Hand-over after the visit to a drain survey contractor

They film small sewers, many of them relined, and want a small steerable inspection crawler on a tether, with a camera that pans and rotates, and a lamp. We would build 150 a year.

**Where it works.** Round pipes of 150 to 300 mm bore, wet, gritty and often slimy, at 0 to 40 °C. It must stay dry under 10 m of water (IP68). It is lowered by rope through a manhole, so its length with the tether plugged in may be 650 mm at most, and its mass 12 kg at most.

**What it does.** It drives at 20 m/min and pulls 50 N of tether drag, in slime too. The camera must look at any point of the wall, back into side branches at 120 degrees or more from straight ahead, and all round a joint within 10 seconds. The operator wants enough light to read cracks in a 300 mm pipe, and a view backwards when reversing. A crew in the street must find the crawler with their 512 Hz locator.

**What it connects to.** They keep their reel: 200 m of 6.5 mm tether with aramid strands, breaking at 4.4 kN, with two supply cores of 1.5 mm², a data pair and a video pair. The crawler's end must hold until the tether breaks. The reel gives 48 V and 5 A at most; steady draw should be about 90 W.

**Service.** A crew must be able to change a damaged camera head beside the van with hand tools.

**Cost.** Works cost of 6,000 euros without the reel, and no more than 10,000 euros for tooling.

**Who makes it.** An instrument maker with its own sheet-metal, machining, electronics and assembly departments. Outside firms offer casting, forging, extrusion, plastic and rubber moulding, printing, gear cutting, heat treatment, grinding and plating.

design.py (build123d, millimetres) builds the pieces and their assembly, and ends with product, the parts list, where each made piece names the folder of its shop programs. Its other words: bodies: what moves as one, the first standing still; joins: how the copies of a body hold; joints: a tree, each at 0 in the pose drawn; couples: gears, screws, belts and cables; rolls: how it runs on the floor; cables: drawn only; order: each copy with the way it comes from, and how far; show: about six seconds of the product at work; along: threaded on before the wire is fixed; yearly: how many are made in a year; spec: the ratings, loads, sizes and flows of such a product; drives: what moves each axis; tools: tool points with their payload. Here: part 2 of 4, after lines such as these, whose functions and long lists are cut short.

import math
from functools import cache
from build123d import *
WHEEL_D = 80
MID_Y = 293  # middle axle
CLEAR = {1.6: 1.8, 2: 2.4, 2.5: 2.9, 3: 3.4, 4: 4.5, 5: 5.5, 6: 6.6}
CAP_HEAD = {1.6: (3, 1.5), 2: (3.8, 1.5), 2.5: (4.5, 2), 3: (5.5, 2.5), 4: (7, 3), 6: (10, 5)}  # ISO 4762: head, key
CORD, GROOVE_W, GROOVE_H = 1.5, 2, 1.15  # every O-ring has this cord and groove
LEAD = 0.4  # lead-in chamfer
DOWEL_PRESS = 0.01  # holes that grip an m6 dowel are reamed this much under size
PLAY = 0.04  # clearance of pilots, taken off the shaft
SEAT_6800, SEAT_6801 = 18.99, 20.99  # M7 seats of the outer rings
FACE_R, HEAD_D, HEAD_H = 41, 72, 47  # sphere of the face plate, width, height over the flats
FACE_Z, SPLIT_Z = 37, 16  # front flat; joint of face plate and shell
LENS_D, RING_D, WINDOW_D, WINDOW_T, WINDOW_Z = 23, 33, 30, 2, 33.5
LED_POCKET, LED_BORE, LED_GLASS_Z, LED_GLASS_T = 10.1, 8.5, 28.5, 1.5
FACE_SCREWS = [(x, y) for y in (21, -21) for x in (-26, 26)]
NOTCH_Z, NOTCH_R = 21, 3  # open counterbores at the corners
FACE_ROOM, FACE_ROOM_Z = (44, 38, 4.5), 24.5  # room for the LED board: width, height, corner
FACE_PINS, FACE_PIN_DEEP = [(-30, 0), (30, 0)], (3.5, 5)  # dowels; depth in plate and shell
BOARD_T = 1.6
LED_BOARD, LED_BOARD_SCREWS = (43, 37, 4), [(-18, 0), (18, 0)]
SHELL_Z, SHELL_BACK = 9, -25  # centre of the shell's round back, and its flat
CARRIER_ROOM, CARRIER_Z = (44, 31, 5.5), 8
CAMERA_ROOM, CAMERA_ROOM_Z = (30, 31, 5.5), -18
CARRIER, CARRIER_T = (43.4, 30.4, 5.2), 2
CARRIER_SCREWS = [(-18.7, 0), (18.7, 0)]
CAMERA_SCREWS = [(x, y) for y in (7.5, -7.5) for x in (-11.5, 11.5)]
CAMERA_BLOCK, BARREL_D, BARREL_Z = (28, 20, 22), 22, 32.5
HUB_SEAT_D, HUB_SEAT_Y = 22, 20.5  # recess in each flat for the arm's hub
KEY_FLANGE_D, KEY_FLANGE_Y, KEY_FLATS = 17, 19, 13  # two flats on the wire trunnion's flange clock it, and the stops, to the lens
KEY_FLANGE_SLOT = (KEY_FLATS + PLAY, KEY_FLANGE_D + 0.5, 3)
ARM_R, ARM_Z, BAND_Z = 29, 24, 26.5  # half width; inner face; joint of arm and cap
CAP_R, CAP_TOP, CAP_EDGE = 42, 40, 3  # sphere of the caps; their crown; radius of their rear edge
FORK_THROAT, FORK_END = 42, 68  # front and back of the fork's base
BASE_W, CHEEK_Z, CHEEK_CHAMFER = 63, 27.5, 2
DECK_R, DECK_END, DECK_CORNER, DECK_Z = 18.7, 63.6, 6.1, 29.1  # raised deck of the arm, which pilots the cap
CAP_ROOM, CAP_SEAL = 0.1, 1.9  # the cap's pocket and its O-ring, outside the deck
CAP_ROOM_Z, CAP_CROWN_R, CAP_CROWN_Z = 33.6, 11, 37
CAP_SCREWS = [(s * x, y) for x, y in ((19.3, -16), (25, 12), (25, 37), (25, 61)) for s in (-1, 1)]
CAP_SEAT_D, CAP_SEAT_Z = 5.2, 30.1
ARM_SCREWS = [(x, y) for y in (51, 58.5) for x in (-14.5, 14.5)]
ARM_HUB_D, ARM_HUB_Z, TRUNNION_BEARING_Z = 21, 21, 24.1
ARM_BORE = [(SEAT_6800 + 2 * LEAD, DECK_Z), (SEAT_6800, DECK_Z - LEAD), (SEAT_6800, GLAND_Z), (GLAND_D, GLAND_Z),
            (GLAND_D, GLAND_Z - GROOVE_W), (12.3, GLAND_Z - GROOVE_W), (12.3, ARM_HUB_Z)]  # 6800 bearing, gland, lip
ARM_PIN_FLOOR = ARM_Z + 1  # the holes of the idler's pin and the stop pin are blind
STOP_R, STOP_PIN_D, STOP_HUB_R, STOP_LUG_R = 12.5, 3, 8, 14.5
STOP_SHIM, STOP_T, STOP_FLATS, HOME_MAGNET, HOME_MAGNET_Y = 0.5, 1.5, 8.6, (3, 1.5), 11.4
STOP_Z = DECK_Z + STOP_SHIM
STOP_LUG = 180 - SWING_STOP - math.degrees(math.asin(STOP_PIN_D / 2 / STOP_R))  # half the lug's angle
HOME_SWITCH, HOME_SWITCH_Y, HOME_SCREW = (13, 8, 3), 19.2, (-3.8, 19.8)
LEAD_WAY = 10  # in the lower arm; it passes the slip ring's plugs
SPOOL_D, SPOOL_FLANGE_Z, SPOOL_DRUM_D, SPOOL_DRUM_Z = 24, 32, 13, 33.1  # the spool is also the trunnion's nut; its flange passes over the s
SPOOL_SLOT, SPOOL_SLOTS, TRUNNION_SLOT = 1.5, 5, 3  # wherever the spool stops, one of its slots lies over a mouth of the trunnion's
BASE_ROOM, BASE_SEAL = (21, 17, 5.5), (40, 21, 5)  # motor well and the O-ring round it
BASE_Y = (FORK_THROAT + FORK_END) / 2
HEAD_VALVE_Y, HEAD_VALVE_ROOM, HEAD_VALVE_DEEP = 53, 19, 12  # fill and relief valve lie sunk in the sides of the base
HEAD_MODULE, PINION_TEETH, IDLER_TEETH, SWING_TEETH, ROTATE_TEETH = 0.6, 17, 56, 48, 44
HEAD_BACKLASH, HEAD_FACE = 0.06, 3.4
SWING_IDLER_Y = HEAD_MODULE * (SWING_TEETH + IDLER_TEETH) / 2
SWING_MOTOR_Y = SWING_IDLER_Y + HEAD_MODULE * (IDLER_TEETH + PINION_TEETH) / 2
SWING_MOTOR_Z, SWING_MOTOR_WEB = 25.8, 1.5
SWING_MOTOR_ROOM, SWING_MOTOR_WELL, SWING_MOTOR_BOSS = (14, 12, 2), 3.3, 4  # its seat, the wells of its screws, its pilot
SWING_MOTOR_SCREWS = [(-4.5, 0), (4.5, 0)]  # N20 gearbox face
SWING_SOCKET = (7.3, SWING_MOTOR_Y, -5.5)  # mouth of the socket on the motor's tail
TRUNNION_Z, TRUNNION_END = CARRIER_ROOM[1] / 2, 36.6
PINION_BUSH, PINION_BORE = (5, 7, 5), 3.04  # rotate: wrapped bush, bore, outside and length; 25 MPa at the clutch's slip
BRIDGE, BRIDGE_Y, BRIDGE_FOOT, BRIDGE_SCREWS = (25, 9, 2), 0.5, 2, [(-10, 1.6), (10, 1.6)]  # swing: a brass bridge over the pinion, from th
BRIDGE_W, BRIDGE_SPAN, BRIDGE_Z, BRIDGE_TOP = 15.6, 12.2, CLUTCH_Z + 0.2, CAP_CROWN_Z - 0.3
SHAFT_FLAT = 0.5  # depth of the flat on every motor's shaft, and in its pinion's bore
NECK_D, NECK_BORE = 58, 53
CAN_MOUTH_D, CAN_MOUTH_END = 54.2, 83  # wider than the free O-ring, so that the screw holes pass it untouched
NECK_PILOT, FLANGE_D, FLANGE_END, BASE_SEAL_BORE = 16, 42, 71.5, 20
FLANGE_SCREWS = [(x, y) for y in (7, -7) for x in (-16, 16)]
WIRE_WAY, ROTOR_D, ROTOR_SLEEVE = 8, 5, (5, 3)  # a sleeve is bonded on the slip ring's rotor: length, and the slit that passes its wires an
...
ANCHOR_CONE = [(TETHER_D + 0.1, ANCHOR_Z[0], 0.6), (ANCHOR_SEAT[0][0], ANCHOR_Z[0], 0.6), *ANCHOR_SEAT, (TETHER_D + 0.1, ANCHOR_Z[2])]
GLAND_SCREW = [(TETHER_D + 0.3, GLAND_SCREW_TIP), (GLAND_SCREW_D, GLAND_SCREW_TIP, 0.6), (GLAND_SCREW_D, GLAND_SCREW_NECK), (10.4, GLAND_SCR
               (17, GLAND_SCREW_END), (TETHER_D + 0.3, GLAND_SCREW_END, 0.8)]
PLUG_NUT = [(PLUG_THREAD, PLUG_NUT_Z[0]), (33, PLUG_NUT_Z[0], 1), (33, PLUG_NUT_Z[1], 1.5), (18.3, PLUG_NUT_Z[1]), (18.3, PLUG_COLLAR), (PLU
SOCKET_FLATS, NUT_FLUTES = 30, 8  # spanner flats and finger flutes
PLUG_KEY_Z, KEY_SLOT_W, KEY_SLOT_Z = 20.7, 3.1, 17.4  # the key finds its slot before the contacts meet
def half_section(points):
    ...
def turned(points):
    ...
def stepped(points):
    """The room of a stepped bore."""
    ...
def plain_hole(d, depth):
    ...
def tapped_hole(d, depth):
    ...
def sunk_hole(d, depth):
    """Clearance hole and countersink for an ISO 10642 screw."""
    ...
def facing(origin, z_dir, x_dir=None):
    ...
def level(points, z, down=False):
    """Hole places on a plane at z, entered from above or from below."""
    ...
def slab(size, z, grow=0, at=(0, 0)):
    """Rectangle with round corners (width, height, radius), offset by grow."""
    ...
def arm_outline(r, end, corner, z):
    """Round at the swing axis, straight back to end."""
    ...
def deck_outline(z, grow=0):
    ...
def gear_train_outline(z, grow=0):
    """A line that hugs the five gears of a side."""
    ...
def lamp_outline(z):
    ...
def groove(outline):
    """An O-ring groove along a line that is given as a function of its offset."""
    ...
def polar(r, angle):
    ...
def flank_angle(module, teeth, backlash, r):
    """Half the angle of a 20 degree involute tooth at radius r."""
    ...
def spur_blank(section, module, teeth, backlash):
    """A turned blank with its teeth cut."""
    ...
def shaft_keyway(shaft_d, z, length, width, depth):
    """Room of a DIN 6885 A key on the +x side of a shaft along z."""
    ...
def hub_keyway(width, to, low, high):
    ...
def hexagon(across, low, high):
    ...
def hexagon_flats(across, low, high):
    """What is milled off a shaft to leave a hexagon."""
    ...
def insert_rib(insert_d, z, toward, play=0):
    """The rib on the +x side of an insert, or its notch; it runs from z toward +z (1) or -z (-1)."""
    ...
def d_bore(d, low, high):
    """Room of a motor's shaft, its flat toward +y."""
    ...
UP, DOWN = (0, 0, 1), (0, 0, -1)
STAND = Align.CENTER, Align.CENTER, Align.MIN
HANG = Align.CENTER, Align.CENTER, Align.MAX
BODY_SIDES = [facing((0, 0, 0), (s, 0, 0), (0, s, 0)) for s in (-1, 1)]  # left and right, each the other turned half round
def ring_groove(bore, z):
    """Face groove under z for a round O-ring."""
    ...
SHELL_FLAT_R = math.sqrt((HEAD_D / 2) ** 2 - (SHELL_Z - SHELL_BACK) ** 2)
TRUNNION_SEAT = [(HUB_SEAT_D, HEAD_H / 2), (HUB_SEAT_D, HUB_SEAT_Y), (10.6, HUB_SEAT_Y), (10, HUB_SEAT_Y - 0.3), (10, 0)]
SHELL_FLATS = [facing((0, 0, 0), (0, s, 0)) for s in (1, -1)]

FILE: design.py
def make_ball_shell():
    with BuildPart() as shell:
        with BuildSketch(Plane.XZ):
            with BuildLine():
                Polyline((SHELL_FLAT_R, SHELL_BACK), (0, SHELL_BACK), (0, SPLIT_Z), (HEAD_D / 2, SPLIT_Z), (HEAD_D / 2, SHELL_Z))
                RadiusArc((HEAD_D / 2, SHELL_Z), (SHELL_FLAT_R, SHELL_BACK), HEAD_D / 2)
            make_face()
        revolve(axis=Axis.Z)
        Box(2 * HEAD_D, HEAD_H, 2 * HEAD_D, mode=Mode.INTERSECT)
        extrude(slab(CARRIER_ROOM, CARRIER_Z), amount=SPLIT_Z - CARRIER_Z, dir=UP, mode=Mode.SUBTRACT)
        extrude(slab(CAMERA_ROOM, CAMERA_ROOM_Z), amount=CARRIER_Z - CAMERA_ROOM_Z, dir=UP, mode=Mode.SUBTRACT)
        with Locations(*SHELL_FLATS):
            add(stepped(TRUNNION_SEAT), mode=Mode.SUBTRACT)
        extrude(SHELL_FLATS[1] * slab(KEY_FLANGE_SLOT, KEY_FLANGE_Y), amount=HUB_SEAT_Y - KEY_FLANGE_Y, dir=(0, -1, 0), mode=Mode.SUBTRACT)
        with Locations(SHELL_FLATS[1]):
            add(stepped([(10.6, KEY_FLANGE_Y), (10, KEY_FLANGE_Y - 0.3)]), mode=Mode.SUBTRACT)
        with Locations(*level(FACE_SCREWS, SPLIT_Z)):
            add(tapped_hole(3, 5.8), mode=Mode.SUBTRACT)
        with Locations(*level(FACE_PINS, SPLIT_Z)):
            add(plain_hole(3 - DOWEL_PRESS, FACE_PIN_DEEP[1] + 1), mode=Mode.SUBTRACT)
        with Locations(*level(CARRIER_SCREWS, CARRIER_Z)):
            add(tapped_hole(2.5, 7), mode=Mode.SUBTRACT)
    return shell.part


def make_camera_carrier():
    with BuildPart() as carrier:
        with BuildSketch():
            RectangleRounded(*CARRIER)
            Circle(BARREL_D / 2 + 0.2, mode=Mode.SUBTRACT)
            with Locations(*CAMERA_SCREWS):
                Circle(CLEAR[2] / 2, mode=Mode.SUBTRACT)
            with Locations(*CARRIER_SCREWS):
                Circle(CLEAR[2.5] / 2, mode=Mode.SUBTRACT)
            with Locations((0, -CARRIER[1] / 2)):
                RectangleRounded(8, 4.8, 1, mode=Mode.SUBTRACT)  # way for the LED lead
        extrude(amount=CARRIER_T)
    return carrier.part


def make_led_board():
    with BuildPart() as board:
        with BuildSketch():
            RectangleRounded(*LED_BOARD)
            Circle(LENS_D / 2, mode=Mode.SUBTRACT)
            with Locations(*LED_BOARD_SCREWS):
                Circle(1.1, mode=Mode.SUBTRACT)
        extrude(amount=BOARD_T)
    return board.part


def make_drive_trunnion():
    return turned(DRIVE_TRUNNION)


def make_wire_trunnion():
    with BuildPart() as trunnion:
        revolve(half_section(WIRE_TRUNNION), axis=Axis.Z)
        for across, z in ((STOP_FLATS, STOP_Z - 0.2), (KEY_FLATS, KEY_FLANGE_Y)):  # for the stop plate, and for the ball shell
            with Locations(*[(s * (across / 2 + 2), 0, z) for s in (-1, 1)]):
                Box(4, KEY_FLANGE_D, 10, align=STAND, mode=Mode.SUBTRACT)
        with Locations((0, 0, SPOOL_DRUM_Z)):
            Box(KEY_FLANGE_D, TRUNNION_SLOT, TRUNNION_END - SPOOL_DRUM_Z, align=STAND, mode=Mode.SUBTRACT)  # for the cable; it runs through the flats and spares the thread
    return trunnion.part


def make_lead_spool():
    with BuildPart() as spool:
        revolve(half_section(LEAD_SPOOL), axis=Axis.Z)
        with Locations((0, 0, SPOOL_DRUM_Z)), PolarLocations(SPOOL_DRUM_D / 2, SPOOL_SLOTS):
            Box(4, SPOOL_SLOT, TRUNNION_END - SPOOL_DRUM_Z, align=STAND, mode=Mode.SUBTRACT)  # for the cable, and for a forked driver
    return spool.part


def make_stop_plate():
    with BuildPart() as plate:
        with BuildSketch():
            with BuildLine():
                lug = CenterArc((0, 0), STOP_LUG_R, 90 - STOP_LUG, 2 * STOP_LUG)
                Polyline(lug @ 1, (0, 0), lug @ 0)
            make_face()
            Circle(STOP_HUB_R)
            with BuildSketch(mode=Mode.SUBTRACT):
                Circle(5.05)
                Rectangle(STOP_FLATS + 0.1, 12, mode=Mode.INTERSECT)
            with Locations((0, HOME_MAGNET_Y)):
                Circle(HOME_MAGNET[0] / 2 + 0.05, mode=Mode.SUBTRACT)
        extrude(amount=STOP_T)
    return plate.part


# ================================================================ fork
def arm_blank():
    """What the upper and the lower arm share."""
    with BuildPart() as arm:
        extrude(arm_outline(ARM_R, FORK_END, CAP_EDGE, ARM_Z), amount=BAND_Z - ARM_Z, dir=UP)
        extrude(deck_outline(BAND_Z), amount=DECK_Z - BAND_Z, dir=UP)
        with Locations((0, 0, ARM_HUB_Z)):
            Cylinder(ARM_HUB_D / 2, ARM_Z - ARM_HUB_Z, align=STAND)
        add(stepped(ARM_BORE), mode=Mode.SUBTRACT)
        with Locations(*level(ARM_SCREWS, DECK_Z)):
            add(sunk_hole(3, DECK_Z - ARM_Z), mode=Mode.SUBTRACT)
        with Locations(*level(CAP_SCREWS, BAND_Z)):
            add(plain_hole(2.5, BAND_Z - ARM_Z), mode=Mode.SUBTRACT)
    return arm.part


def make_fork_arm():
    motor = (0, SWING_MOTOR_Y)
    with BuildPart() as arm:
        add(arm_blank())
        extrude(slab(SWING_MOTOR_ROOM, ARM_Z, at=motor), amount=SWING_MOTOR_Z - ARM_Z, dir=UP, mode=Mode.SUBTRACT)
        with Locations(motor):
            web = SWING_MOTOR_Z + SWING_MOTOR_WEB
            add(stepped([(SWING_MOTOR_BOSS, DECK_Z), (SWING_MOTOR_BOSS, ARM_Z)]), mode=Mode.SUBTRACT)
            with Locations(*SWING_MOTOR_SCREWS):
                add(stepped([(SWING_MOTOR_WELL, DECK_Z), (SWING_MOTOR_WELL, web), (CLEAR[1.6], web), (CLEAR[1.6], ARM_Z)]), mode=Mode.SUBTRACT)
            with Locations(*level(BRIDGE_SCREWS, DECK_Z)):
                add(tapped_hole(2, 2.8), mode=Mode.SUBTRACT)
        with Locations((0, SWING_IDLER_Y, DECK_Z)):
            add(plain_hole(4 - DOWEL_PRESS, DECK_Z - ARM_PIN_FLOOR), mode=Mode.SUBTRACT)
    return arm.part


def make_lower_arm():
    with BuildPart() as arm:
        add(arm_blank())
        with Locations((0, BASE_Y)):
            add(stepped([(LEAD_WAY + 2 * LEAD, DECK_Z), (LEAD_WAY, DECK_Z - LEAD), (LEAD_WAY, ARM_Z + LEAD), (LEAD_WAY + 2 * LEAD, ARM_Z)]), mode=Mode.SUBTRACT)
        with Locations((0, -STOP_R, DECK_Z)):
            add(plain_hole(STOP_PIN_D - DOWEL_PRESS, DECK_Z - ARM_PIN_FLOOR), mode=Mode.SUBTRACT)
        with Locations((*HOME_SCREW, DECK_Z)):
            add(tapped_hole(2, 2.8), mode=Mode.SUBTRACT)
    return arm.part


def make_cap():
    with BuildPart() as cap:
        with BuildSketch(Plane.XY.offset(CAP_TOP - CAP_R)) as dome:
            with BuildLine():
                RadiusArc((0, -CAP_R), (CAP_R, 0), -CAP_R)
                Polyline((CAP_R, 0), (CAP_R, FORK_END), (0, FORK_END), (0, -CAP_R))
            make_face()
            fillet(dome.vertices().group_by(Axis.Y)[-1].sort_by(Axis.X)[-1], CAP_EDGE)
        revolve(axis=Axis((0, 0, CAP_TOP - CAP_R), (0, 1, 0)), revolution_arc=-180)
        extrude(arm_outline(ARM_R, FORK_END, CAP_EDGE + 1, BAND_Z), amount=CAP_R, dir=UP, mode=Mode.INTERSECT)
        extrude(deck_outline(BAND_Z, CAP_ROOM), amount=CAP_ROOM_Z - BAND_Z, dir=UP, mode=Mode.SUBTRACT)
        extrude(arm_outline(CAP_CROWN_R, DECK_END - 2, DECK_CORNER, CAP_ROOM_Z), amount=CAP_CROWN_Z - CAP_ROOM_Z, dir=UP, mode=Mode.SUBTRACT)
        extrude(groove(lambda g: deck_outline(BAND_Z, CAP_SEAL + g)), amount=GROOVE_H, dir=UP, mode=Mode.SUBTRACT)
        with Locations(*CAP_SCREWS):
            add(stepped([(CAP_SEAT_D, CAP_R), (CAP_SEAT_D, CAP_SEAT_Z), (CLEAR[2.5], CAP_SEAT_Z), (CLEAR[2.5], BAND_Z)]), mode=Mode.SUBTRACT)
    return cap.part


HEAD_VALVES = [facing((s * (BASE_W / 2 - HEAD_VALVE_DEEP), HEAD_VALVE_Y, 0), (s, 0, 0)) for s in (1, -1)]


def make_fork_base():
    middle, back = (0, BASE_Y), facing((0, 0, 0), (0, 1, 0), (-1, 0, 0))
    with BuildPart() as base:
        with BuildSketch(Plane.XZ.offset(-FORK_END)) as front:
            Rectangle(BASE_W, 2 * CHEEK_Z)
            chamfer(front.vertices(), CHEEK_CHAMFER)
            with Locations((0, ARM_Z + 5), (0, -ARM_Z - 5)):
                Rectangle(2 * ARM_R + 0.1, 10, mode=Mode.SUBTRACT)  # the arms lie between the cheeks
        extrude(amount=FORK_END - FORK_THROAT)
        extrude(slab(BASE_ROOM, 0, at=middle), amount=ARM_Z, both=True, mode=Mode.SUBTRACT)
        for side in (1, -1):
            extrude(groove(lambda g: slab(BASE_SEAL, side * ARM_Z, g, middle)), amount=GROOVE_H, dir=(0, 0, -side), mode=Mode.SUBTRACT)
            with Locations(*level(ARM_SCREWS, side * ARM_Z, down=side < 0)):
                add(tapped_hole(3, 6), mode=Mode.SUBTRACT)
            with Locations(*level(CAP_SCREWS[-2:], side * ARM_Z, down=side < 0)):
                add(plain_hole(CLEAR[3], 1.5), mode=Mode.SUBTRACT)  # room for the tips of the caps' screws
        with Locations(*HEAD_VALVES):  # M8 x 1
            add(stepped([(HEAD_VALVE_ROOM, HEAD_VALVE_DEEP), (HEAD_VALVE_ROOM, 0), (8, 0), (8, -HEAD_VALVE_DEEP)]), mode=Mode.SUBTRACT)
        with Locations(back):
            add(stepped([(NECK_PILOT + 2 * LEAD, FORK_END), (NECK_PILOT, FORK_END - LEAD), (NECK_PILOT, FORK_END - 6.5)]), mode=Mode.SUBTRACT)
            add(ring_groove(BASE_SEAL_BORE, FORK_END), mode=Mode.SUBTRACT)
            with Locations(*level(FLANGE_SCREWS, FORK_END)):
                add(tapped_hole(3, 7.5), mode=Mode.SUBTRACT)
    return base.part


def make_swing_gear():
    return spur_blank(SWING_GEAR, HEAD_MODULE, SWING_TEETH, HEAD_BACKLASH)


def make_swing_idler():
    return spur_blank(SWING_IDLER, HEAD_MODULE, IDLER_TEETH, HEAD_BACKLASH)


def pinion_from(section):
    with BuildPart() as pinion:
        add(spur_blank(section, HEAD_MODULE, PINION_TEETH, HEAD_BACKLASH))
        add(d_bore(PINION_BORE, section[0][1], section[-1][1]), mode=Mode.SUBTRACT)
    return pinion.part


def make_head_pinion():
    return pinion_from(HEAD_PINION)


def make_swing_pinion():
    return pinion_from(SWING_PINION)


def make_pinion_bridge():
    bore = PINION_BUSH[0]
    with BuildPart() as bridge:
        extrude(slab(BRIDGE, DECK_Z, at=(0, BRIDGE_Y)), amount=BRIDGE_FOOT, dir=UP)
        with Locations((0, BRIDGE_Y, DECK_Z)):
            Box(BRIDGE_W, BRIDGE[1], BRIDGE_TOP - DECK_Z, align=STAND)
            Box(BRIDGE_SPAN, BRIDGE[1], BRIDGE_Z - DECK_Z, align=STAND, mode=Mode.SUBTRACT)
        add(stepped([(bore, BRIDGE_TOP), (bore, BRIDGE_Z + 0.3), (bore + 0.6, BRIDGE_Z)]), mode=Mode.SUBTRACT)
        with Locations(*level(BRIDGE_SCREWS, DECK_Z + BRIDGE_FOOT)):
            add(plain_hole(CLEAR[2], BRIDGE_FOOT), mode=Mode.SUBTRACT)
    return bridge.part


# ================================================================ neck
CAN_SCREWS = [Rot(0, 0, 90 * k) * facing((0, 0, CAN_SCREW_Z), (1, 0, 0)) for k in range(4)]


def make_neck_shaft():
    with BuildPart() as shaft:
        revolve(half_section(NECK_SHAFT), axis=Axis.Z)
        with Locations(*level(FLANGE_SCREWS, FLANGE_END)):
            add(sunk_hole(3, FLANGE_END - FORK_END), mode=Mode.SUBTRACT)
        add(hub_keyway(ROTOR_SLOT[0], COLLAR_BORE, SHAFT_END - ROTOR_SLOT[1], SHAFT_END), mode=Mode.SUBTRACT)
    return shaft.part


def rotor_lug_outline(z):
    with BuildSketch(Plane.XY.offset(z)) as outline:
        Rectangle(ROTOR_LUG_R, ROTOR_SLOT[0] - ROTOR_PLAY, align=(Align.MIN, Align.CENTER))
        Circle(ROTOR_LUG_R, mode=Mode.INTERSECT)
        Circle(ROTOR_SLEEVE_D / 2)
        fillet([v for v in outline.vertices() if 0 < v.X < ROTOR_SLEEVE_D / 2], 0.8)
    return outline.sketch


def make_rotor_sleeve():
    length, slit = ROTOR_SLEEVE
    with BuildPart() as sleeve:
        Cylinder(ROTOR_SLEEVE_D / 2, ROTOR_LUG_Z, align=STAND)
        extrude(rotor_lug_outline(ROTOR_LUG_Z), amount=length - ROTOR_LUG_Z, dir=UP)
        Cylinder(ROTOR_SLEEVE_BORE / 2, length, align=STAND, mode=Mode.SUBTRACT)
        Box(WIRE_WAY, slit, length, align=(Align.MAX, Align.CENTER, Align.MIN), mode=Mode.SUBTRACT)
    return sleeve.part


def make_neck_housing():
    with BuildPart() as housing:
        revolve(half_section(NECK_HOUSING), axis=Axis.Z)
        with Locations(*level(DRIVE_SCREWS, NECK_END)):
            add(tapped_hole(3, 8.5), mode=Mode.SUBTRACT)
        with Locations(*[place * Pos(0, 0, CAN_MOUTH_D / 2) for place in CAN_SCREWS]):
            add(tapped_hole(3, 7), mode=Mode.SUBTRACT)
    return housing.part


def make_collar_gear():
    return spur_blank(COLLAR_GEAR, HEAD_MODULE, ROTATE_TEETH, HEAD_BACKLASH)

def make_drive_carrier():
    with BuildPart() as carrier:
        revolve(half_section(DRIVE_CARRIER), axis=Axis.Z)
        with Locations((0, 20, BEARING_END)):
            Box(PINION_SLOT, 20, PINION_BUSH_Z - BEARING_END, align=STAND, mode=Mode.SUBTRACT)
        for d, places, floor in ((PINION_BUSH[1], [(0, ROTATE_MOTOR_Y)], PINION_BUSH_FLOOR), (ROTATE_SCREW_WELL, ROTATE_MOTOR_SCREWS, ROTATE_SCREW_Z)):
            with Locations(*level(places, PINION_BUSH_Z, down=True)):
                add(plain_hole(d, floor - PINION_BUSH_Z), mode=Mode.SUBTRACT)
        for d, places in ((CLEAR[3], DRIVE_SCREWS), (CLEAR[2], ROTATE_MOTOR_SCREWS), (ROTATE_MOTOR_BOSS, [(0, ROTATE_MOTOR_Y)]), (2, SLIP_RING_SCREWS), (GAS_HOLE_D, [GAS_HOLE])):
            with Locations(*level(places, DRIVE_END)):
                add(plain_hole(d, DRIVE_END - BEARING_END), mode=Mode.SUBTRACT)
        with Locations(*level(HEAD_STANDOFFS, DRIVE_END)):
            add(tapped_hole(3, 7), mode=Mode.SUBTRACT)
    return carrier.part


def make_head_board():
    with BuildPart() as board:
        with BuildSketch():
            Circle(HEAD_BOARD_D / 2)
            with Locations((0, HEAD_BOARD_NOTCH[1] + 15)):
                RectangleRounded(HEAD_BOARD_NOTCH[0], 30, 3, mode=Mode.SUBTRACT)  # for the rotate motor
            with Locations(*HEAD_STANDOFFS):
                Circle(1.6, mode=Mode.SUBTRACT)
        extrude(amount=BOARD_T)
    return board.part


DIMPLES = [facing((s * (SPIGOT_COLLAR_D - PLAY) / 2, 0, LOCK_Z - LOCK_DRAW), (s, 0, 0)) for s in (-1, 1)]


def make_coupling_can():
    mouth, drill, deep = LOCK_DIMPLE
    with BuildPart() as can:
        revolve(half_section(COUPLING_CAN), axis=Axis.Z)
        with Locations(*[place * Pos(0, 0, NECK_D / 2) for place in CAN_SCREWS]):
            add(sunk_hole(3, 3), mode=Mode.SUBTRACT)
        with Locations((*CLOCK_PIN, BODY_FRONT)):
            add(plain_hole(3 - DOWEL_PRESS, CLOCK_PIN_DEEP), mode=Mode.SUBTRACT)
        add(insert_rib(INSERT_D, SPIGOT_END, -1), mode=Mode.SUBTRACT)
        with Locations(*DIMPLES):
            add(turned([(0, 0), (mouth, 0), (drill, (drill - mouth) / 2), (drill, 0.3 * drill - deep), (0, -deep)]), mode=Mode.SUBTRACT)
    return can.part


# ================================================================ body
BODY_NOSE_FACE = facing((0, BODY_NOSE, SOCKET_Z), (0, -1, 0), (1, 0, 0))
BODY_TAIL_FACE = facing((0, BODY_TAIL, 0), (0, 1, 0), (-1, 0, 0))
LOCK_SCREWS = [facing((0, LOCK_Z - MID_Y, SOCKET_Z), (s, 0, 0)) for s in (-1, 1)]
MOUNT_SCREW_AT = facing((MOUNT_SCREW[0], CHANNEL_Z, MOUNT_SCREW[1]), (0, 1, 0))
MOUNT_PIN_AT = facing((MOUNT_PIN_X, CHANNEL_Z, 0), (0, 1, 0))
TAIL_HOLE = BODY_TAIL - CHANNEL[1] / 2 + 5
REAR_SCREW = (0, BODY_TAIL - REAR_SCREW_DEEP)


def make_body():
    with BuildPart() as body:
        with BuildSketch(Plane.YZ):
            Polygon(*FLANK, align=None)
        extrude(amount=BODY_HALF, both=True)
        extrude(slab(CHANNEL, CHANNEL_Z), amount=BODY_TOP - CHANNEL_Z, dir=UP, mode=Mode.SUBTRACT)
        extrude(slab(BAY, BAY_Z), amount=BODY_TOP - BAY_Z, dir=UP, mode=Mode.SUBTRACT)
        for side in BODY_SIDES:
            extrude(side * gear_train_outline(GEAR_ROOM_Z, -GEAR_ROOM_IN), amount=BODY_HALF - GEAR_ROOM_Z, dir=Plane(side).z_dir, mode=Mode.SUBTRACT)
        with Locations(*BODY_SIDES):
            with Locations(*[(x, 0) for x in AXLES]):
                add(stepped(BEARING_SEAT), mode=Mode.SUBTRACT)
            with Locations(*[(x, 0) for x in IDLERS]):
                add(stepped([(BUSH_ROOM_D, GEAR_ROOM_Z), (BUSH_ROOM_D, BUSH_ROOM_Z), (8, BUSH_ROOM_Z), (8, IDLER_PIN_Z)]), mode=Mode.SUBTRACT)
            with Locations(MOUNT_SCREW_AT):
                add(tapped_hole(6, 7.9), mode=Mode.SUBTRACT)
            with Locations(MOUNT_PIN_AT):
                add(plain_hole(5 - DOWEL_PRESS, MOUNT_PIN_DEEP), mode=Mode.SUBTRACT)
            with Locations(*level(COVER_SCREWS, BODY_HALF)):
                add(tapped_hole(3, 5.5), mode=Mode.SUBTRACT)
        with Locations(BODY_NOSE_FACE):
            add(stepped(CAMERA_SOCKET), mode=Mode.SUBTRACT)
            add(insert_rib(INSERT_D, -SOCKET_DEEP, -1), mode=Mode.SUBTRACT)
            with Locations((0, 0, -SOCKET_DEEP - AIR_ROOM_DEEP)):
                add(disc(SPIGOT_STEPS[-1][0], AIR_ROOM_DEEP, AIR_ROOM_D), mode=Mode.SUBTRACT)
            with Locations(CLOCK_PIN):
                add(plain_hole(3.1, 6), mode=Mode.SUBTRACT)
        with Locations(*LOCK_SCREWS):
            Cylinder(2.5, BODY_HALF, align=STAND, mode=Mode.SUBTRACT)
        with Locations(BODY_TAIL_FACE):
            with Locations((0, TETHER_Z)):
                add(plain_hole(20, TAIL_HOLE), mode=Mode.SUBTRACT)
                add(ring_groove(TETHER_SEAL, 0), mode=Mode.SUBTRACT)
            with Locations((0, REAR_CAMERA_Z)):
                add(stepped([(REAR_CAMERA_D + 2 * LEAD, 0), (REAR_CAMERA_D, -LEAD), (REAR_CAMERA_D, -TAIL_HOLE)]), mode=Mode.SUBTRACT)
                with Locations((0, 0, REAR_GROOVE_Z)):
                    Cylinder(REAR_GROOVE_D / 2, GROOVE_W, align=STAND, mode=Mode.SUBTRACT)
        with Locations((*REAR_SCREW, BODY_TOP)):
            add(plain_hole(4, BODY_TOP - REAR_CAMERA_Z), mode=Mode.SUBTRACT)
        with Locations(*level(LID_SCREWS, BODY_TOP)):
            add(tapped_hole(3, 5.5), mode=Mode.SUBTRACT)
        with Locations(*level(BRACKET_SCREWS, BODY_TOP)):
            add(tapped_hole(4, 8.2), mode=Mode.SUBTRACT)
    return body.part


def make_side_cover():
    with BuildPart() as cover:
        extrude(slab(COVER, BODY_HALF), amount=COVER_Z - BODY_HALF, dir=UP)
        with Locations(*[(x, 0, COVER_Z) for x in AXLES]):
            Cylinder(BOSS_D / 2, BOSS_Z - COVER_Z, align=STAND)
        with Locations(*[(x, 0) for x in AXLES]):
            add(stepped(COVER_BORE), mode=Mode.SUBTRACT)
        with Locations(*level([(x, 0) for x in IDLERS], BODY_HALF, down=True)):
            add(plain_hole(8, IDLER_PIN_END - BODY_HALF), mode=Mode.SUBTRACT)
        extrude(groove(lambda g: gear_train_outline(BODY_HALF, g)), amount=GROOVE_H, dir=UP, mode=Mode.SUBTRACT)
        with Locations(*level(COVER_SCREWS, COVER_Z)):
            add(sunk_hole(3, COVER_Z - BODY_HALF), mode=Mode.SUBTRACT)
    return cover.part


def bevelled(width, height, bevel, start, end):
    """A bar along y whose top edges slope at 30 degrees."""
    with BuildPart() as bar:
        with BuildSketch(Plane.XZ.offset(-end)):
            half = [(width / 2, 0), (width / 2, height - bevel), (width / 2 - bevel / EDGE_SLOPE, height)]
            Polygon(*half, *[(-x, z) for x, z in half[::-1]], align=None)
        extrude(amount=end - start)
    return bar.part


BRAKE_SCREW = facing((0, BRAKE_SCREW_Y, LID_ROOM_H), DOWN)


def make_lid():
    with BuildPart() as lid:
        add(bevelled(LID[0], LID_T, LID_BEVEL, -LID[1] / 2, LID[1] / 2))
        extrude(slab(LID, 0), amount=LID_T, dir=UP, mode=Mode.INTERSECT)
        with BuildSketch(Plane.XY.offset(LID_SEAT)):
            with Locations(*[(x + math.copysign(4, x), y) for x, y in LID_SCREWS]):
                SlotCenterToCenter(8, 2 * NOTCH_R + 0.4)
        extrude(amount=LID_T, mode=Mode.SUBTRACT)
        with Locations(*level(LID_SCREWS, LID_SEAT)):
            add(plain_hole(CLEAR[3], LID_SEAT), mode=Mode.SUBTRACT)
        for room, y in LID_ROOMS:
            extrude(slab(room, 0, at=(0, y)), amount=LID_ROOM_H, dir=UP, mode=Mode.SUBTRACT)
        with Locations(BRAKE_SCREW):
            add(tapped_hole(3, 5.6), mode=Mode.SUBTRACT)
        extrude(groove(lambda g: slab(LID_SEAL, 0, g)), amount=GROOVE_H, dir=UP, mode=Mode.SUBTRACT)
        for d, y in ((10, LAMP_SOCKET_Y), (8, VALVE_Y), (8, RELIEF_Y), (SONDE_LEAD, SONDE_Y)):
            with Locations((0, y, LID_T)):
                add(plain_hole(d, LID_T), mode=Mode.SUBTRACT)
        with Locations((0, SONDE_Y)):
            add(ring_groove(SONDE_SEAL, LID_T), mode=Mode.SUBTRACT)
        with Locations(*level(BAIL_SCREWS, LID_T)):
            add(tapped_hole(4, 8.1), mode=Mode.SUBTRACT)
        with Locations(*level(SONDE_SCREWS, LID_T)):
            add(tapped_hole(3, 5.3), mode=Mode.SUBTRACT)
    return lid.part


def bail_line():
    """Middle line of the strap: foot, slope, top, slope, foot."""
    knee = BAIL_TOP / 2 + BAIL_H / math.tan(math.radians(BAIL_ANGLE))
    half = [(BAIL_TOP / 2, BAIL_T / 2 + BAIL_H), (knee, BAIL_T / 2), (BAIL_SPAN / 2 + BAIL_FOOT / 2 - 1, BAIL_T / 2)]
    return [(-x, z) for x, z in half[::-1]] + half


def make_lifting_bail():
    with BuildPart() as bail:
        with BuildSketch(Plane.XZ):
            with BuildLine():
                FilletPolyline(*bail_line(), radius=BAIL_R + BAIL_T / 2)
            trace(line_width=BAIL_T)
        extrude(amount=BAIL_W / 2, both=True)
        with Locations((-BAIL_SPAN / 2, 0, BAIL_T), (BAIL_SPAN / 2, 0, BAIL_T)):
            add(plain_hole(CLEAR[4], BAIL_T), mode=Mode.SUBTRACT)
    return bail.part


MOTOR_FACE = facing((MOTOR_X, 0, 0), (1, 0, 0), (0, 0, 1))
MOUNT_BOARD_SCREWS = [facing((BOARD_SCREW_X, -CHANNEL_Z, z), (0, 1, 0)) for z in (-BOARD_SCREW_Z, BOARD_SCREW_Z)]


MOUNT_LEG = -CHANNEL_Z - MOUNT_GAP / 2
PINION_SEAT = [(SEAT_6800 + 2 * LEAD, MOUNT_NOSE - MOTOR_X), (SEAT_6800, MOUNT_NOSE - MOTOR_X - LEAD), (SEAT_6800, MOUNT_NOSE - MOTOR_X - 5), (16.2, MOUNT_NOSE - MOTOR_X - 5),
               (16.2, MOUNT_WEB), (MOTOR_BOSS, MOUNT_WEB), (MOTOR_BOSS, 0)]  # 6800 bearing, and the motor's pilot in line with it


def make_motor_mount():
    with BuildPart() as mount:
        with BuildSketch():
            with Locations((MOTOR_X - MOUNT_L, 0)):
                Rectangle(MOUNT_NOSE - MOTOR_X + MOUNT_L, -2 * CHANNEL_Z, align=(Align.MIN, Align.CENTER))
                Rectangle(MOUNT_L, MOUNT_GAP, align=(Align.MIN, Align.CENTER), mode=Mode.SUBTRACT)
            with Locations((MOTOR_X, -CHANNEL_Z)):
                Rectangle(3 * MOUNT_L, 2 * BOARD_BOSS_H, mode=Mode.SUBTRACT)
        extrude(amount=MOUNT_HALF, both=True)
        with Locations(*MOUNT_BOARD_SCREWS):
            Cylinder(BOARD_BOSS_D / 2, BOARD_BOSS_H, align=HANG)
        with Locations((MOUNT_NOSE, CHANNEL_Z, -MOUNT_HALF)):
            Box(MOUNT_FOOT_END - MOUNT_NOSE, MOUNT_LEG, MOUNT_HALF + MOUNT_FOOT_EDGE, align=Align.MIN)  # the foot passes beside the bevel gear
        with Locations(MOTOR_FACE):
            add(stepped(PINION_SEAT), mode=Mode.SUBTRACT)
            with Locations(*level(MOTOR_SCREWS, MOUNT_WEB)):
                Cylinder(MOTOR_SCREW_ROOM / 2, MOUNT_NOSE - MOTOR_X - MOUNT_WEB, align=STAND, mode=Mode.SUBTRACT)
                add(sunk_hole(2, MOUNT_WEB), mode=Mode.SUBTRACT)
        with Locations(MOUNT_SCREW_AT):
            Cylinder(CLEAR[6] / 2, MOUNT_LEG, align=STAND, mode=Mode.SUBTRACT)
        with BuildSketch(Plane(MOUNT_PIN_AT)):
            with Locations((MOUNT_SLIDE / 2, 0)):
                SlotCenterToCenter(MOUNT_SLIDE, 5 + PLAY)
        extrude(amount=MOUNT_LEG, mode=Mode.SUBTRACT)
        with Locations(*MOUNT_BOARD_SCREWS):
            add(plain_hole(3, MOUNT_LEG), mode=Mode.SUBTRACT)
    return mount.part


def axle_from(section):
    with BuildPart() as axle:
        revolve(half_section(section), axis=Axis.Z)
        add(hexagon_flats(HEX_AF - HEX_PLAY, HEX_Z, AXLE_END), mode=Mode.SUBTRACT)
        with Locations((0, 0, AXLE_END)):
            add(tapped_hole(5, AXLE_THREAD), mode=Mode.SUBTRACT)
        add(shaft_keyway(12, KEY_Z, 8, 4, 2.5), mode=Mode.SUBTRACT)
    return axle.part


def make_axle():
    return axle_from(AXLE)


def make_driven_axle():
    with BuildPart() as axle:
        add(axle_from(DRIVEN_AXLE))
        add(hexagon_flats(BEVEL_HEX - BEVEL_HEX_PLAY, BEVEL_Z, INNER_BEARING_Z), mode=Mode.SUBTRACT)
    return axle.part


def make_idler_pin():
    return turned(IDLER_PIN)


def make_axle_gear():
    with BuildPart() as gear:
        add(spur_blank(AXLE_GEAR, GEAR_MODULE, GEAR_TEETH, GEAR_BACKLASH))
        extrude(slab(GEAR_KEYWAY, GEAR_Z, at=(GEAR_KEYWAY[0] / 2, 0)), amount=GEAR_END - GEAR_Z, dir=UP, mode=Mode.SUBTRACT)
    return gear.part


def make_idler_gear():
    return spur_blank(IDLER_GEAR, GEAR_MODULE, GEAR_TEETH, GEAR_BACKLASH)


def long_board(start, end, screws):
    with BuildPart() as board:
        with BuildSketch():
            with Locations(((start + end) / 2, 0)):
                RectangleRounded(end - start, BOARD_W, 2)
            with Locations(*[(x, y) for x in screws for y in (-BOARD_SCREW_Z, BOARD_SCREW_Z)]):
                Circle(1.6, mode=Mode.SUBTRACT)
        extrude(amount=BOARD_T)
    return board.part


def make_drive_board():
    return long_board(*DRIVE_BOARD_X, [BOARD_SCREW_X])


def make_control_board():
    return long_board(-CONTROL_BOARD_L / 2, CONTROL_BOARD_L / 2, [-BOARD_SCREW_X, BOARD_SCREW_X])


# ================================================================ wheel
def make_wheel_hub():
    with BuildPart() as hub:
        revolve(half_section(WHEEL_HUB), axis=Axis.Z)
        add(hexagon(HEX_AF, 0, HUB_DISC_Z), mode=Mode.SUBTRACT)
    return hub.part


def shoulder_block(width, outer, inner):
    """One block on the +x side; its top lies on a cone about the axle."""
    (d0, z0), (d1, z1) = outer, inner
    rise = (z1 - z0) / (d0 - d1)
    with BuildPart() as block:
        extrude(slab(((d0 - d1) / 2, width, BLOCK_CORNER), TREAD_W - 1, at=((d0 + d1) / 4, 0)), amount=SIDEWALL_Z, dir=UP)
        add(Rot(0, 0, 180) * stepped([(d0 + 1, 0), (d0 + 1, z0 - rise), (d1 - 1, z1 + rise)]), mode=Mode.INTERSECT)
    return block.part


def tread_pocket():
    """One pocket on the +x side."""
    *mouth, deep = TREAD_POCKET
    with BuildPart() as pocket:
        for under in (-0.5, deep):
            with BuildSketch(Plane.YZ.offset(WHEEL_D / 2 - under)):
                with Locations((0, TREAD_W / 2)):
                    Rectangle(*[size - 2 * under * math.tan(math.radians(draft)) for size, draft in zip(mouth, TREAD_POCKET_DRAFT)])
        loft(ruled=True)
    return pocket.part


def make_tyre():
    blocks, pocket = [shoulder_block(*row) for row in BLOCK_ROWS], tread_pocket()
    with BuildPart() as tyre:
        add(stepped(TYRE))
        for row, block in enumerate(blocks):
            with PolarLocations(0, TREAD_BLOCKS, 180 / TREAD_BLOCKS * row):
                add(block)
        with PolarLocations(0, TREAD_BLOCKS, 180 / TREAD_BLOCKS):
            add(pocket, mode=Mode.SUBTRACT)
        add(stepped(HUB_RIM), mode=Mode.SUBTRACT)
    return tyre.part


def make_wheel_cap():
    return turned(WHEEL_CAP)


# ================================================================ lamp
def make_lamp_bezel():
    with BuildPart() as bezel:
        extrude(lamp_outline(0), amount=BEZEL_T, dir=UP)
        chamfer(bezel.faces().sort_by(Axis.Z)[-1].edges(), BEZEL_EDGE)
        with Locations(*LAMP_AT):
            add(stepped([(LAMP_OPENING + 1.2, BEZEL_T), (LAMP_OPENING, BEZEL_T - 0.6), (LAMP_OPENING, 0)]), mode=Mode.SUBTRACT)
        with Locations(*level(LAMP_SCREWS, BEZEL_T)):
            add(plain_hole(CLEAR[4], BEZEL_T), mode=Mode.SUBTRACT)
    return bezel.part


LAMP_FEET = [facing((x, -LAMP_H / 2, z), (0, -1, 0)) for x, z in LAMP_FOOT_SCREWS]
LAMP_BACK = facing((0, 0, -LAMP_DEEP), DOWN)


def make_lamp_housing():
    with BuildPart() as housing:
        extrude(lamp_outline(0), amount=LAMP_DEEP, dir=DOWN)
        chamfer(housing.faces().sort_by(Axis.Z)[0].edges(), LAMP_EDGE / 2)
        with Locations(*LAMP_AT):
            add(stepped(LAMP_WELL), mode=Mode.SUBTRACT)
            with Locations(*level(LAMP_BOARD_SCREWS, LAMP_FLOOR)):
                add(tapped_hole(2.5, 5.1), mode=Mode.SUBTRACT)
        with Locations(*LAMP_SCREWS):
            add(tapped_hole(4, 9.2), mode=Mode.SUBTRACT)
        with Locations(*LAMP_FEET):
            add(tapped_hole(4, 7.8), mode=Mode.SUBTRACT)
        with Locations(LAMP_BACK):  # M12 x 1.5 for the gland; the drill opens both wells
            add(stepped([(12, 0), (12, -GLAND_THREAD), (10.5, -GLAND_THREAD), (10.5, -GLAND_HOLE)]), mode=Mode.SUBTRACT)
    return housing.part


def make_lamp_board():
    with BuildPart() as board:
        with BuildSketch():
            Circle(LAMP_BOARD_D / 2)
            with Locations(*LAMP_BOARD_SCREWS):
                Circle(1.35, mode=Mode.SUBTRACT)
        extrude(amount=BOARD_T)
    return board.part


BRACKET_BOLTS = [(x, y - BODY_NOSE) for x, y in BRACKET_SCREWS]
BRACKET_LAMP_BOLTS = [(x, LAMP_Y - z - BODY_FRONT) for x, z in LAMP_FOOT_SCREWS]


def bracket_outline():
    with BuildSketch() as outline:
        Rectangle(BRACKET_W, BRACKET_FOOT, align=(Align.CENTER, Align.MIN))
        Rectangle(BRACKET_ARM_W, BRACKET_L - BRACKET_FOOT, align=(Align.CENTER, Align.MAX))
        fillet(outline.vertices().group_by(Axis.Y)[1].sort_by(Axis.X)[1:3], BRACKET_ROOT_R)
        fillet(outline.vertices().group_by(Axis.Y)[0], BRACKET_ROOT_R)
    return outline.sketch


def make_lamp_bracket():
    front = BRACKET_FOOT - BRACKET_L
    with BuildPart() as bracket:
        add(bevelled(BRACKET_W, BRACKET_SHOULDER, BRACKET_BEVEL, front, BRACKET_FOOT))
        with Locations((0, front)):
            Box(BRACKET_W, BRACKET_PAD, BRACKET_H, align=(Align.CENTER, Align.MIN, Align.MIN))
        extrude(bracket_outline(), amount=BRACKET_H, dir=UP, mode=Mode.INTERSECT)
        Box(BRACKET_W, BRACKET_L, BRACKET_RELIEF, align=(Align.CENTER, Align.MAX, Align.MIN), mode=Mode.SUBTRACT)  # clears the neck
        with Locations(*BRACKET_BOLTS):
            add(stepped([(8, BRACKET_H), (8, BRACKET_SEAT), (CLEAR[4], BRACKET_SEAT), (CLEAR[4], 0)]), mode=Mode.SUBTRACT)
        with Locations(*BRACKET_LAMP_BOLTS):
            add(stepped([(CLEAR[4], BRACKET_H), (CLEAR[4], LAMP_FOOT_SEAT), (8, LAMP_FOOT_SEAT), (8, 0)]), mode=Mode.SUBTRACT)
    return bracket.part


# ================================================================ tether plug
def make_tether_socket():
    with BuildPart() as socket:
        revolve(half_section(TETHER_SOCKET), axis=Axis.Z)
        Box(SOCKET_FLATS, 40, 60, mode=Mode.INTERSECT)
        add(hub_keyway(KEY_SLOT_W, SOCKET_FLATS / 2, KEY_SLOT_Z, PLUG_MOUTH), mode=Mode.SUBTRACT)
        add(insert_rib(PLUG_INSERT_D, SOCKET_BACK, 1), mode=Mode.SUBTRACT)
    return socket.part


RESIN_HOLES = [facing((-PLUG_MOUTH_D / 2, 0, z), (-1, 0, 0)) for z in RESIN_HOLE_Z]


def make_plug_barrel():
    with BuildPart() as barrel:
        revolve(half_section(PLUG_BARREL), axis=Axis.Z)
        add(shaft_keyway(PLUG_MOUTH_D, PLUG_KEY_Z, 6, 3, 1.8), mode=Mode.SUBTRACT)
        add(insert_rib(PLUG_INSERT_D, PLUG_NOSE, 1), mode=Mode.SUBTRACT)
        with Locations(*RESIN_HOLES):
            add(plain_hole(RESIN_HOLE_D, PLUG_MOUTH_D / 2), mode=Mode.SUBTRACT)
    return barrel.part


def make_anchor_cone():
    return turned(ANCHOR_CONE)


def make_gland_screw():
    with BuildPart() as screw:
        revolve(half_section(GLAND_SCREW), axis=Axis.Z)
        Box(GLAND_SCREW_FLATS, 40, 3 * PLUG_END, mode=Mode.INTERSECT)
    return screw.part

FLUTE_D, FLUTE_R, FLUTE_Z = 8, 19.5, 19


def make_plug_nut():
    with BuildPart() as nut:
        revolve(half_section(PLUG_NUT), axis=Axis.Z)
        with Locations((0, 0, FLUTE_Z)), PolarLocations(FLUTE_R, NUT_FLUTES):
            Cylinder(FLUTE_D / 2, 30, align=STAND, mode=Mode.SUBTRACT)
    return nut.part


# ================================================================ bought parts
def with_socket(section, key, top, depth):
    with BuildPart() as screw:
        revolve(half_section(section), axis=Axis.Z)
        with BuildSketch(Plane.XY.offset(top)):
            RegularPolygon(key / 2, 6, major_radius=False)
        extrude(amount=-depth, mode=Mode.SUBTRACT)
    return screw.part


@cache
def cap_screw(d, length):
    head, key = CAP_HEAD[d]
    return with_socket([(0, -length), (d, -length, 0.12 * d), (d, 0), (head, 0), (head, d, 0.08 * d), (0, d)], key, d, 0.55 * d)


@cache
def sunk_screw(d, length):
    return with_socket([(0, -length), (d, -length, 0.1 * d), (d, -0.62 * d), (2.24 * d, 0), (0, 0)], {2: 1.3, 3: 2, 5: 3}[d], 0, 0.44 * d)


@cache
def button_screw(d, length):
    head, height, key = {2.5: (4.7, 1.4, 1.5), 4: (7.6, 2.2, 2.5)}[d]
    dome = [(across * head, up * height) for across, up in ((1, 0), (1, 0.15), (0.91, 0.4), (0.71, 0.75), (0.43, 1), (0, 1))]
    return with_socket([(0, -length), (d, -length, 0.12 * d), (d, 0), *dome], key, height, 0.64 * height)


@cache
def pan_screw(length):
    """ISO 14583 M3, with its T10 socket."""
    with BuildPart() as screw:
        revolve(half_section([(0, -length), (3, -length, 0.36), (3, 0), (5.6, 0), (5.6, 1.1), (5.2, 1.7), (4.4, 2.15), (3.4, 2.4), (2.8, 2.1), (0, 2.1)]), axis=Axis.Z)
        with BuildSketch(Plane.XY.offset(2.4)):
            Circle(1.4)
            with PolarLocations(1.55, 6):
                Circle(0.55, mode=Mode.SUBTRACT)
        extrude(amount=-1.3, mode=Mode.SUBTRACT)
    return screw.part


@cache
def set_screw(d, length):
    return with_socket([(0, -length), (d, -length, 0.12 * d), (d, 0), (0, 0)], d / 2, 0, 0.39 * length)


@cache
def cone_screw(d, length):
    """ISO 4027, with its 90 degree point."""
    return with_socket([(0, -length), (d / 4, -length), (d, 3 * d / 8 - length), (d, 0), (0, 0)], d / 2, 0, 0.39 * length)


@cache
def dowel(d, length):
    return turned([(0, 0), (d, 0, d / 10), (d, length, d / 10), (0, length)])


@cache
def disc(d, thickness, bore=0):
    return turned([(bore, 0), (d, 0), (d, thickness), (bore, thickness)])


@cache
def o_ring(bore):
    with BuildPart() as ring:
        Torus((bore + CORD) / 2, CORD / 2)
    return ring.part


@cache
def x_ring(shaft_d, cord, groove_d, width):
    """Four lips, at their free size in the middle of the groove, which starts at z = 0."""
    with BuildPart() as ring:
        with BuildSketch(Plane.XZ):
            with Locations(((shaft_d + groove_d) / 4, width / 2)):
                RectangleRounded(cord, cord, 0.2 * cord)
                with PolarLocations(0.72 * cord, 4):
                    Circle(0.33 * cord, mode=Mode.SUBTRACT)
        revolve(axis=Axis.Z)
    return ring.part


def laid_o_ring(outline):
    """An O-ring as it lies along its groove."""
    path = outline.face().outer_wire()
    with BuildPart() as ring:
        with BuildSketch(Plane(path @ 0, z_dir=path % 0)):
            Circle(CORD / 2)
        sweep(path=path)
    return ring.part


@cache
def inner_ring(bore):
    """6800 and 6801, 5 wide."""
    return turned([(bore, 0, 0.3), (bore + 2.9, 0), (bore + 2.9, 5), (bore, 5, 0.3)])


@cache
def outer_ring(bore):
    """With its balls and shields."""
    return turned([(bore + 3, 0.3), (bore + 6.2, 0.3), (bore + 6.2, 0), (bore + 9, 0, 0.3), (bore + 9, 5, 0.3), (bore + 6.2, 5), (bore + 6.2, 4.7), (bore + 3, 4.7)])


def make_roller_outer_ring():
    return turned([(28.2, 0), (36, 0, 0.4), (36, 8, 0.4), (28.2, 8), (28.2, 6.1), (32.4, 4), (28.2, 1.9)])


def make_roller_inner_ring():
    return turned([(20, 0, 0.4), (27.2, 0), (27.2, 1.9), (27.7, 1.9), (31.9, 4), (27.7, 6.1), (27.2, 6.1), (27.2, 8), (20, 8, 0.4)])


@cache
def lip_seal(d, outside, w):
    """Its open side, which faces the water, is at z = 0."""
    room = outside - d
    return turned([(outside - 0.3 * room, 0), (outside, 0, 0.25), (outside, w, 0.25), (d + 0.25 * room, w), (d + 0.2 * room, 0.7 * w), (d - 0.5, 0.3 * w), (d - 0.5, 0.2 * w),
                   (d + 0.25 * room, 0.05 * w), (d + 0.45 * room, 0.15 * w), (d + 0.45 * room, 0.7 * w), (outside - 0.3 * room, 0.7 * w)])


def disc_spring(outside, bore, thickness, height):
    """DIN 2093, at its free height: the outer edge stands on z = 0."""
    return turned([(bore, height - thickness), (outside, 0), (outside, thickness), (bore, height)])


@cache
def thin_nut(d, across, thickness):
    with BuildPart() as nut:
        with BuildSketch():
            RegularPolygon(across / 2, 6, major_radius=False)
            Circle(d / 2, mode=Mode.SUBTRACT)
        extrude(amount=thickness)
    return nut.part


@cache
def standoff(length):
    with BuildPart() as post:
        with BuildSketch():
            RegularPolygon(2.75, 6, major_radius=False)
        extrude(amount=length)
        Cylinder(1.5, 6, align=HANG)
        with Locations((0, 0, length)):
            Cylinder(1.5, 6, align=HANG, mode=Mode.SUBTRACT)
    return post.part


@cache
def key(width, length):
    with BuildPart() as bar:
        with BuildSketch():
            SlotOverall(length, width)
        extrude(amount=width)
        chamfer(bar.edges().filter_by(Plane.XY), 0.2)
    return bar.part


def make_e_clip():
    with BuildPart() as clip:
        with BuildSketch():
            Circle(7)
            Circle(3.5, mode=Mode.SUBTRACT)
            Polygon((0, 0), (7.5, -5.5), (7.5, 5.5), align=None, mode=Mode.SUBTRACT)
        extrude(amount=0.9)
    return clip.part


def bevel_wheel(teeth, mate, back):
    """Straight bevel teeth of module 1 on their cone, with the apex at the origin; back is the rest of the section."""
    cone, reach = math.atan2(teeth, mate), math.hypot(teeth, mate) / 2
    virtual, toe = teeth / math.cos(cone), 1 - BEVEL_FACE / reach

    def heel(h, across=0):
        return Vector(teeth / 2 + h * math.cos(cone), across, mate / 2 - h * math.sin(cone))

    flank = [(h, (virtual / 2 + h) * math.sin(flank_angle(1, virtual, 0.12, virtual / 2 + h))) for h in (-1.5, -0.5, 0, 0.5, 0.95)]
    outline = [heel(h, -t) for h, t in flank] + [heel(h, t) for h, t in flank[::-1]]
    tooth = Solid.make_loft([Wire.make_polygon([p * k for p in outline]) for k in (toe + 0.005, 0.995)], ruled=True)
    root, under = heel(-1.25), heel(-1.8)
    with BuildPart() as wheel:
        revolve(half_section([(2 * under.X * toe, under.Z * toe), (2 * root.X * toe, root.Z * toe), (2 * root.X, root.Z), (2 * under.X, under.Z), *back]), axis=Axis.Z)
        with PolarLocations(0, teeth):
            add(tooth)
    return wheel.part


def make_bevel_gear():
    """Its hub nests in the way of the axle, and bears on the bearing's inner ring."""
    hub = [(25, 11), (17.8, 11), (17.8, INNER_BEARING_Z - 0.3), (14.8, INNER_BEARING_Z - 0.3), (14.8, INNER_BEARING_Z), (BEVEL_HEX, INNER_BEARING_Z, 0.8), (BEVEL_HEX, BEVEL_Z), (15, BEVEL_Z)]
    with BuildPart() as gear:
        add(bevel_wheel(BEVEL_TEETH, BEVEL_PINION_TEETH, hub))
        add(hexagon(BEVEL_HEX, BEVEL_Z, INNER_BEARING_Z), mode=Mode.SUBTRACT)
    return gear.part


def make_bevel_pinion():
    end = PINION_SHOULDER + 5
    with BuildPart() as pinion:
        add(bevel_wheel(BEVEL_PINION_TEETH, BEVEL_TEETH, [(12.4, PINION_SHOULDER), (PINION_HUB_D, PINION_SHOULDER), (PINION_HUB_D, end, 0.3), (4, end), (4, 11.1)]))
        add(d_bore(6.02, 10, end), mode=Mode.SUBTRACT)
    return pinion.part


def round_gearmotor(d, length, head, boss, shaft, screws):
    """Case of a motor with a planetary head: its face at z = 0, the motor toward -z."""
    with BuildPart() as case:
        revolve(half_section([(0, -length), (d - 0.6, -length, 0.8), (d - 0.6, -head), (d, -head), (d, 0, 0.3), (boss - PLAY, 0), (boss - PLAY, 1.5, 0.2),
                              (shaft + 0.06, 1.5), (shaft + 0.06, -5), (0, -5)]), axis=Axis.Z)
        with Locations(*screws):
            Cylinder(1, 4.5, align=HANG, mode=Mode.SUBTRACT)
    return case.part


def flatted_shaft(d, start, end, flat_from):
    """Output shaft with its flat toward +y."""
    with BuildPart() as shaft:
        revolve(half_section([(0, start), (d, start), (d, end, 0.2), (0, end)]), axis=Axis.Z)
        with Locations((0, d / 2 - SHAFT_FLAT, flat_from)):
            Box(d, d, end, align=(Align.CENTER, Align.MIN, Align.MIN), mode=Mode.SUBTRACT)
    return shaft.part


def make_swing_motor():
    with BuildPart() as motor:
        Box(12, 10, 9, align=HANG)
        Cylinder((SWING_MOTOR_BOSS - PLAY) / 2, 0.8, align=STAND)
        with BuildSketch(Plane.XY.offset(-9)):
            Circle(6)
            Rectangle(13, 10, mode=Mode.INTERSECT)
        extrude(amount=-17)
        with Locations((0, 0, -26)):
            with Locations((1.5, 0)):
                Box(15, 10, 1, align=HANG)  # encoder board
            with Locations((SWING_SOCKET[0], 0)):
                Box(3, 8, SWING_MOTOR_Z - 26 - SWING_SOCKET[2], align=HANG)  # its socket
            Cylinder(3.8, 6, align=HANG)  # its magnet
        Cylinder(1.53, 9, mode=Mode.SUBTRACT)
        with Locations(*SWING_MOTOR_SCREWS):
            Cylinder(0.8, 2.2, align=HANG, mode=Mode.SUBTRACT)
    return motor.part


def make_slip_ring_stator():
    with BuildPart() as stator:
        with BuildSketch():
            SlotOverall(24, 8)
            with Locations(*SLIP_RING_SCREWS):
                Circle(1.1, mode=Mode.SUBTRACT)
        extrude(amount=1.5)
        revolve(half_section([(0, -2), (SLIP_RING_BOSS - PLAY, -2), (SLIP_RING_BOSS - PLAY, 0), (12.5, 0), (12.5, 19, 0.5), (0, 19)]), axis=Axis.Z)
        add(stepped([(ROTOR_D + 0.1, 16), (ROTOR_D + 0.1, -2)]), mode=Mode.SUBTRACT)  # the rotor's room
    return stator.part


def make_pinion_bush():
    bore, outside, length = PINION_BUSH
    return turned([(bore, 0, 0.2), (outside + 0.02, 0, 0.3), (outside + 0.02, length, 0.3), (bore, length, 0.2)])


def make_home_switch():
    with BuildPart() as switch:
        with Locations((0, HOME_SWITCH_Y)):
            Box(*HOME_SWITCH, align=STAND)
        with Locations((*HOME_SCREW, HOME_SWITCH[2])):
            add(stepped([(4.4, 0), (4.4, -1.2), (CLEAR[2], -1.2), (CLEAR[2], -HOME_SWITCH[2])]), mode=Mode.SUBTRACT)
    return switch.part


def make_brake_resistor():
    with BuildPart() as resistor:
        with Locations((0, -BRAKE_RESISTOR[1] / 2 + 3.2)):
            Box(*BRAKE_RESISTOR, align=STAND)
        Cylinder(1.6, BRAKE_RESISTOR[2], align=STAND, mode=Mode.SUBTRACT)
    return resistor.part


def make_gap_pad():
    with BuildPart() as pad:
        Box(*GAP_PAD, align=STAND)
    return pad.part


def make_camera():
    with BuildPart() as camera:
        extrude(slab((*CAMERA_BLOCK[:2], 1), CARRIER_Z), amount=CAMERA_BLOCK[2], dir=DOWN)
        rings = [p for k, d in enumerate((20.5, 18, 15, 12)) for p in ((d, BARREL_Z - 0.8 * k), (d - 0.8, BARREL_Z - 0.8 * (k + 1)))]
        revolve(half_section([(0, CARRIER_Z), (BARREL_D, CARRIER_Z), (BARREL_D, BARREL_Z), *rings, (0, BARREL_Z - 3.2)]), axis=Axis.Z)
        with Locations((0, 0, BARREL_Z - 2.2)):
            Sphere(8.5, align=HANG)  # front lens
        with Locations(*level(CAMERA_SCREWS, CARRIER_Z)):
            Cylinder(1, 5, align=HANG, mode=Mode.SUBTRACT)
    return camera.part


def make_led():
    with BuildPart() as led:
        Box(3.45, 3.45, 0.8, align=STAND)
        with Locations((0, 0, 0.8)):
            Sphere(1.5, arc_size1=0, align=STAND)
    return led.part


def make_led_cup():
    height = LED_GLASS_Z - FACE_ROOM_Z - 0.3
    return turned([(5.2, 0), (LED_BORE - 0.1, 0), (LED_BORE - 0.1, height), (7.8, height), (6.8, 1.8)])


def make_reflector():
    """Cup with rings of fine dimples; it is glued on the board."""
    (throat, floor), (mouth, top) = REFLECTOR_BOWL
    with BuildPart() as cup:
        revolve(half_section([(0, 0), (14, 0), (14, 3), (21, 7.5), (LAMP_BORE - 0.1, 13), (LAMP_BORE - 0.1, top), (0, top)]), axis=Axis.Z)
        for line in range(2 * REFLECTOR_RINGS + 1):  # the edges and the middles of the rings in turn
            d = throat + (mouth - throat) * line / (2 * REFLECTOR_RINGS)
            with BuildSketch(Plane.XY.offset(floor + (top - floor) * (d**2 - throat**2) / (mouth**2 - throat**2))):
                Polygon(*[polar(d / 2 * (1 + DIMPLE_DEEP * (k * line % 2)), k * math.pi / REFLECTOR_DIMPLES) for k in range(2 * REFLECTOR_DIMPLES)], align=None)
        loft(ruled=True, clean=False, mode=Mode.SUBTRACT)
        extrude(slab(CAPSULE_FOOT, 0, 0.1), amount=top, dir=UP, clean=False, mode=Mode.SUBTRACT)
    return cup.part


def make_capsule_holder():
    with BuildPart() as holder:
        extrude(slab(CAPSULE_FOOT, 0), amount=CAPSULE_FOOT_H, dir=UP)
        Cylinder((CAPSULE_D + PLAY) / 2, CAPSULE_FOOT_H, align=STAND, mode=Mode.SUBTRACT)
    return holder.part


def make_capsule():
    """Clear capsule with a round shoulder and a tip; the LED lies in its hollow foot."""
    tip_d, tip_l = CAPSULE_TIP
    with BuildPart() as capsule:
        Cylinder(CAPSULE_D / 2, CAPSULE_L - tip_l, align=STAND)
        fillet(capsule.edges().sort_by(Axis.Z)[-1], CAPSULE_D / 4)
        Cylinder(tip_d / 2, CAPSULE_L, align=STAND)
        fillet(capsule.edges().sort_by(Axis.Z)[-1], tip_d / 3)
        Cylinder(2.6, 2.6, align=STAND, mode=Mode.SUBTRACT)
    return capsule.part


def contact_insert(steps, pins, male, rib_z, rib_toward):
    """Insulator with its rib and contacts; steps are (diameter, z), the mating face is at z = 0 and the solder side at +z."""
    d = max(d for d, _ in steps)
    with BuildPart() as insert:
        add(stepped([(d - PLAY, z) for d, z in steps]))
        add(insert_rib(d, rib_z, rib_toward, PLAY))
        with PolarLocations(d / 4 + 0.3, pins):
            if male:
                Cylinder(0.5, 3.5, align=HANG)
            else:
                Cylinder(0.55, 4, align=STAND, mode=Mode.SUBTRACT)
    return insert.part


def make_camera_socket_insert():
    flange = INSERT_SHOULDER - SOCKET_DEEP
    return contact_insert([(INSERT_D, 0), (INSERT_D, flange), (INSERT_TAIL, flange), (INSERT_TAIL, 6)], 8, False, 0, 1)


def make_camera_plug_insert():
    return contact_insert([(INSERT_D, 0), (INSERT_D, 10)], 8, True, 0, 1)


def make_tether_socket_insert():
    nose, length = PLUG_FACE - SOCKET_SHOULDER, PLUG_FACE - SOCKET_BACK
    return contact_insert([(10, 0), (10, nose), (PLUG_INSERT_D, nose), (PLUG_INSERT_D, length)], 6, True, length, -1)


def make_plug_insert():
    return contact_insert([(PLUG_INSERT_D, 0), (PLUG_INSERT_D, PLUG_INSERT_END - PLUG_NOSE)], 6, False, 0, 1)


def hexagon_fitting(section, across, low, high, inside=5):
    with BuildPart() as fitting:
        with BuildSketch(Plane.XY.offset(low)):
            RegularPolygon(across / 2, 6, major_radius=False)
            Circle(inside / 2, mode=Mode.SUBTRACT)
        extrude(amount=high - low)
        revolve(half_section(section), axis=Axis.Z)
    return fitting.part
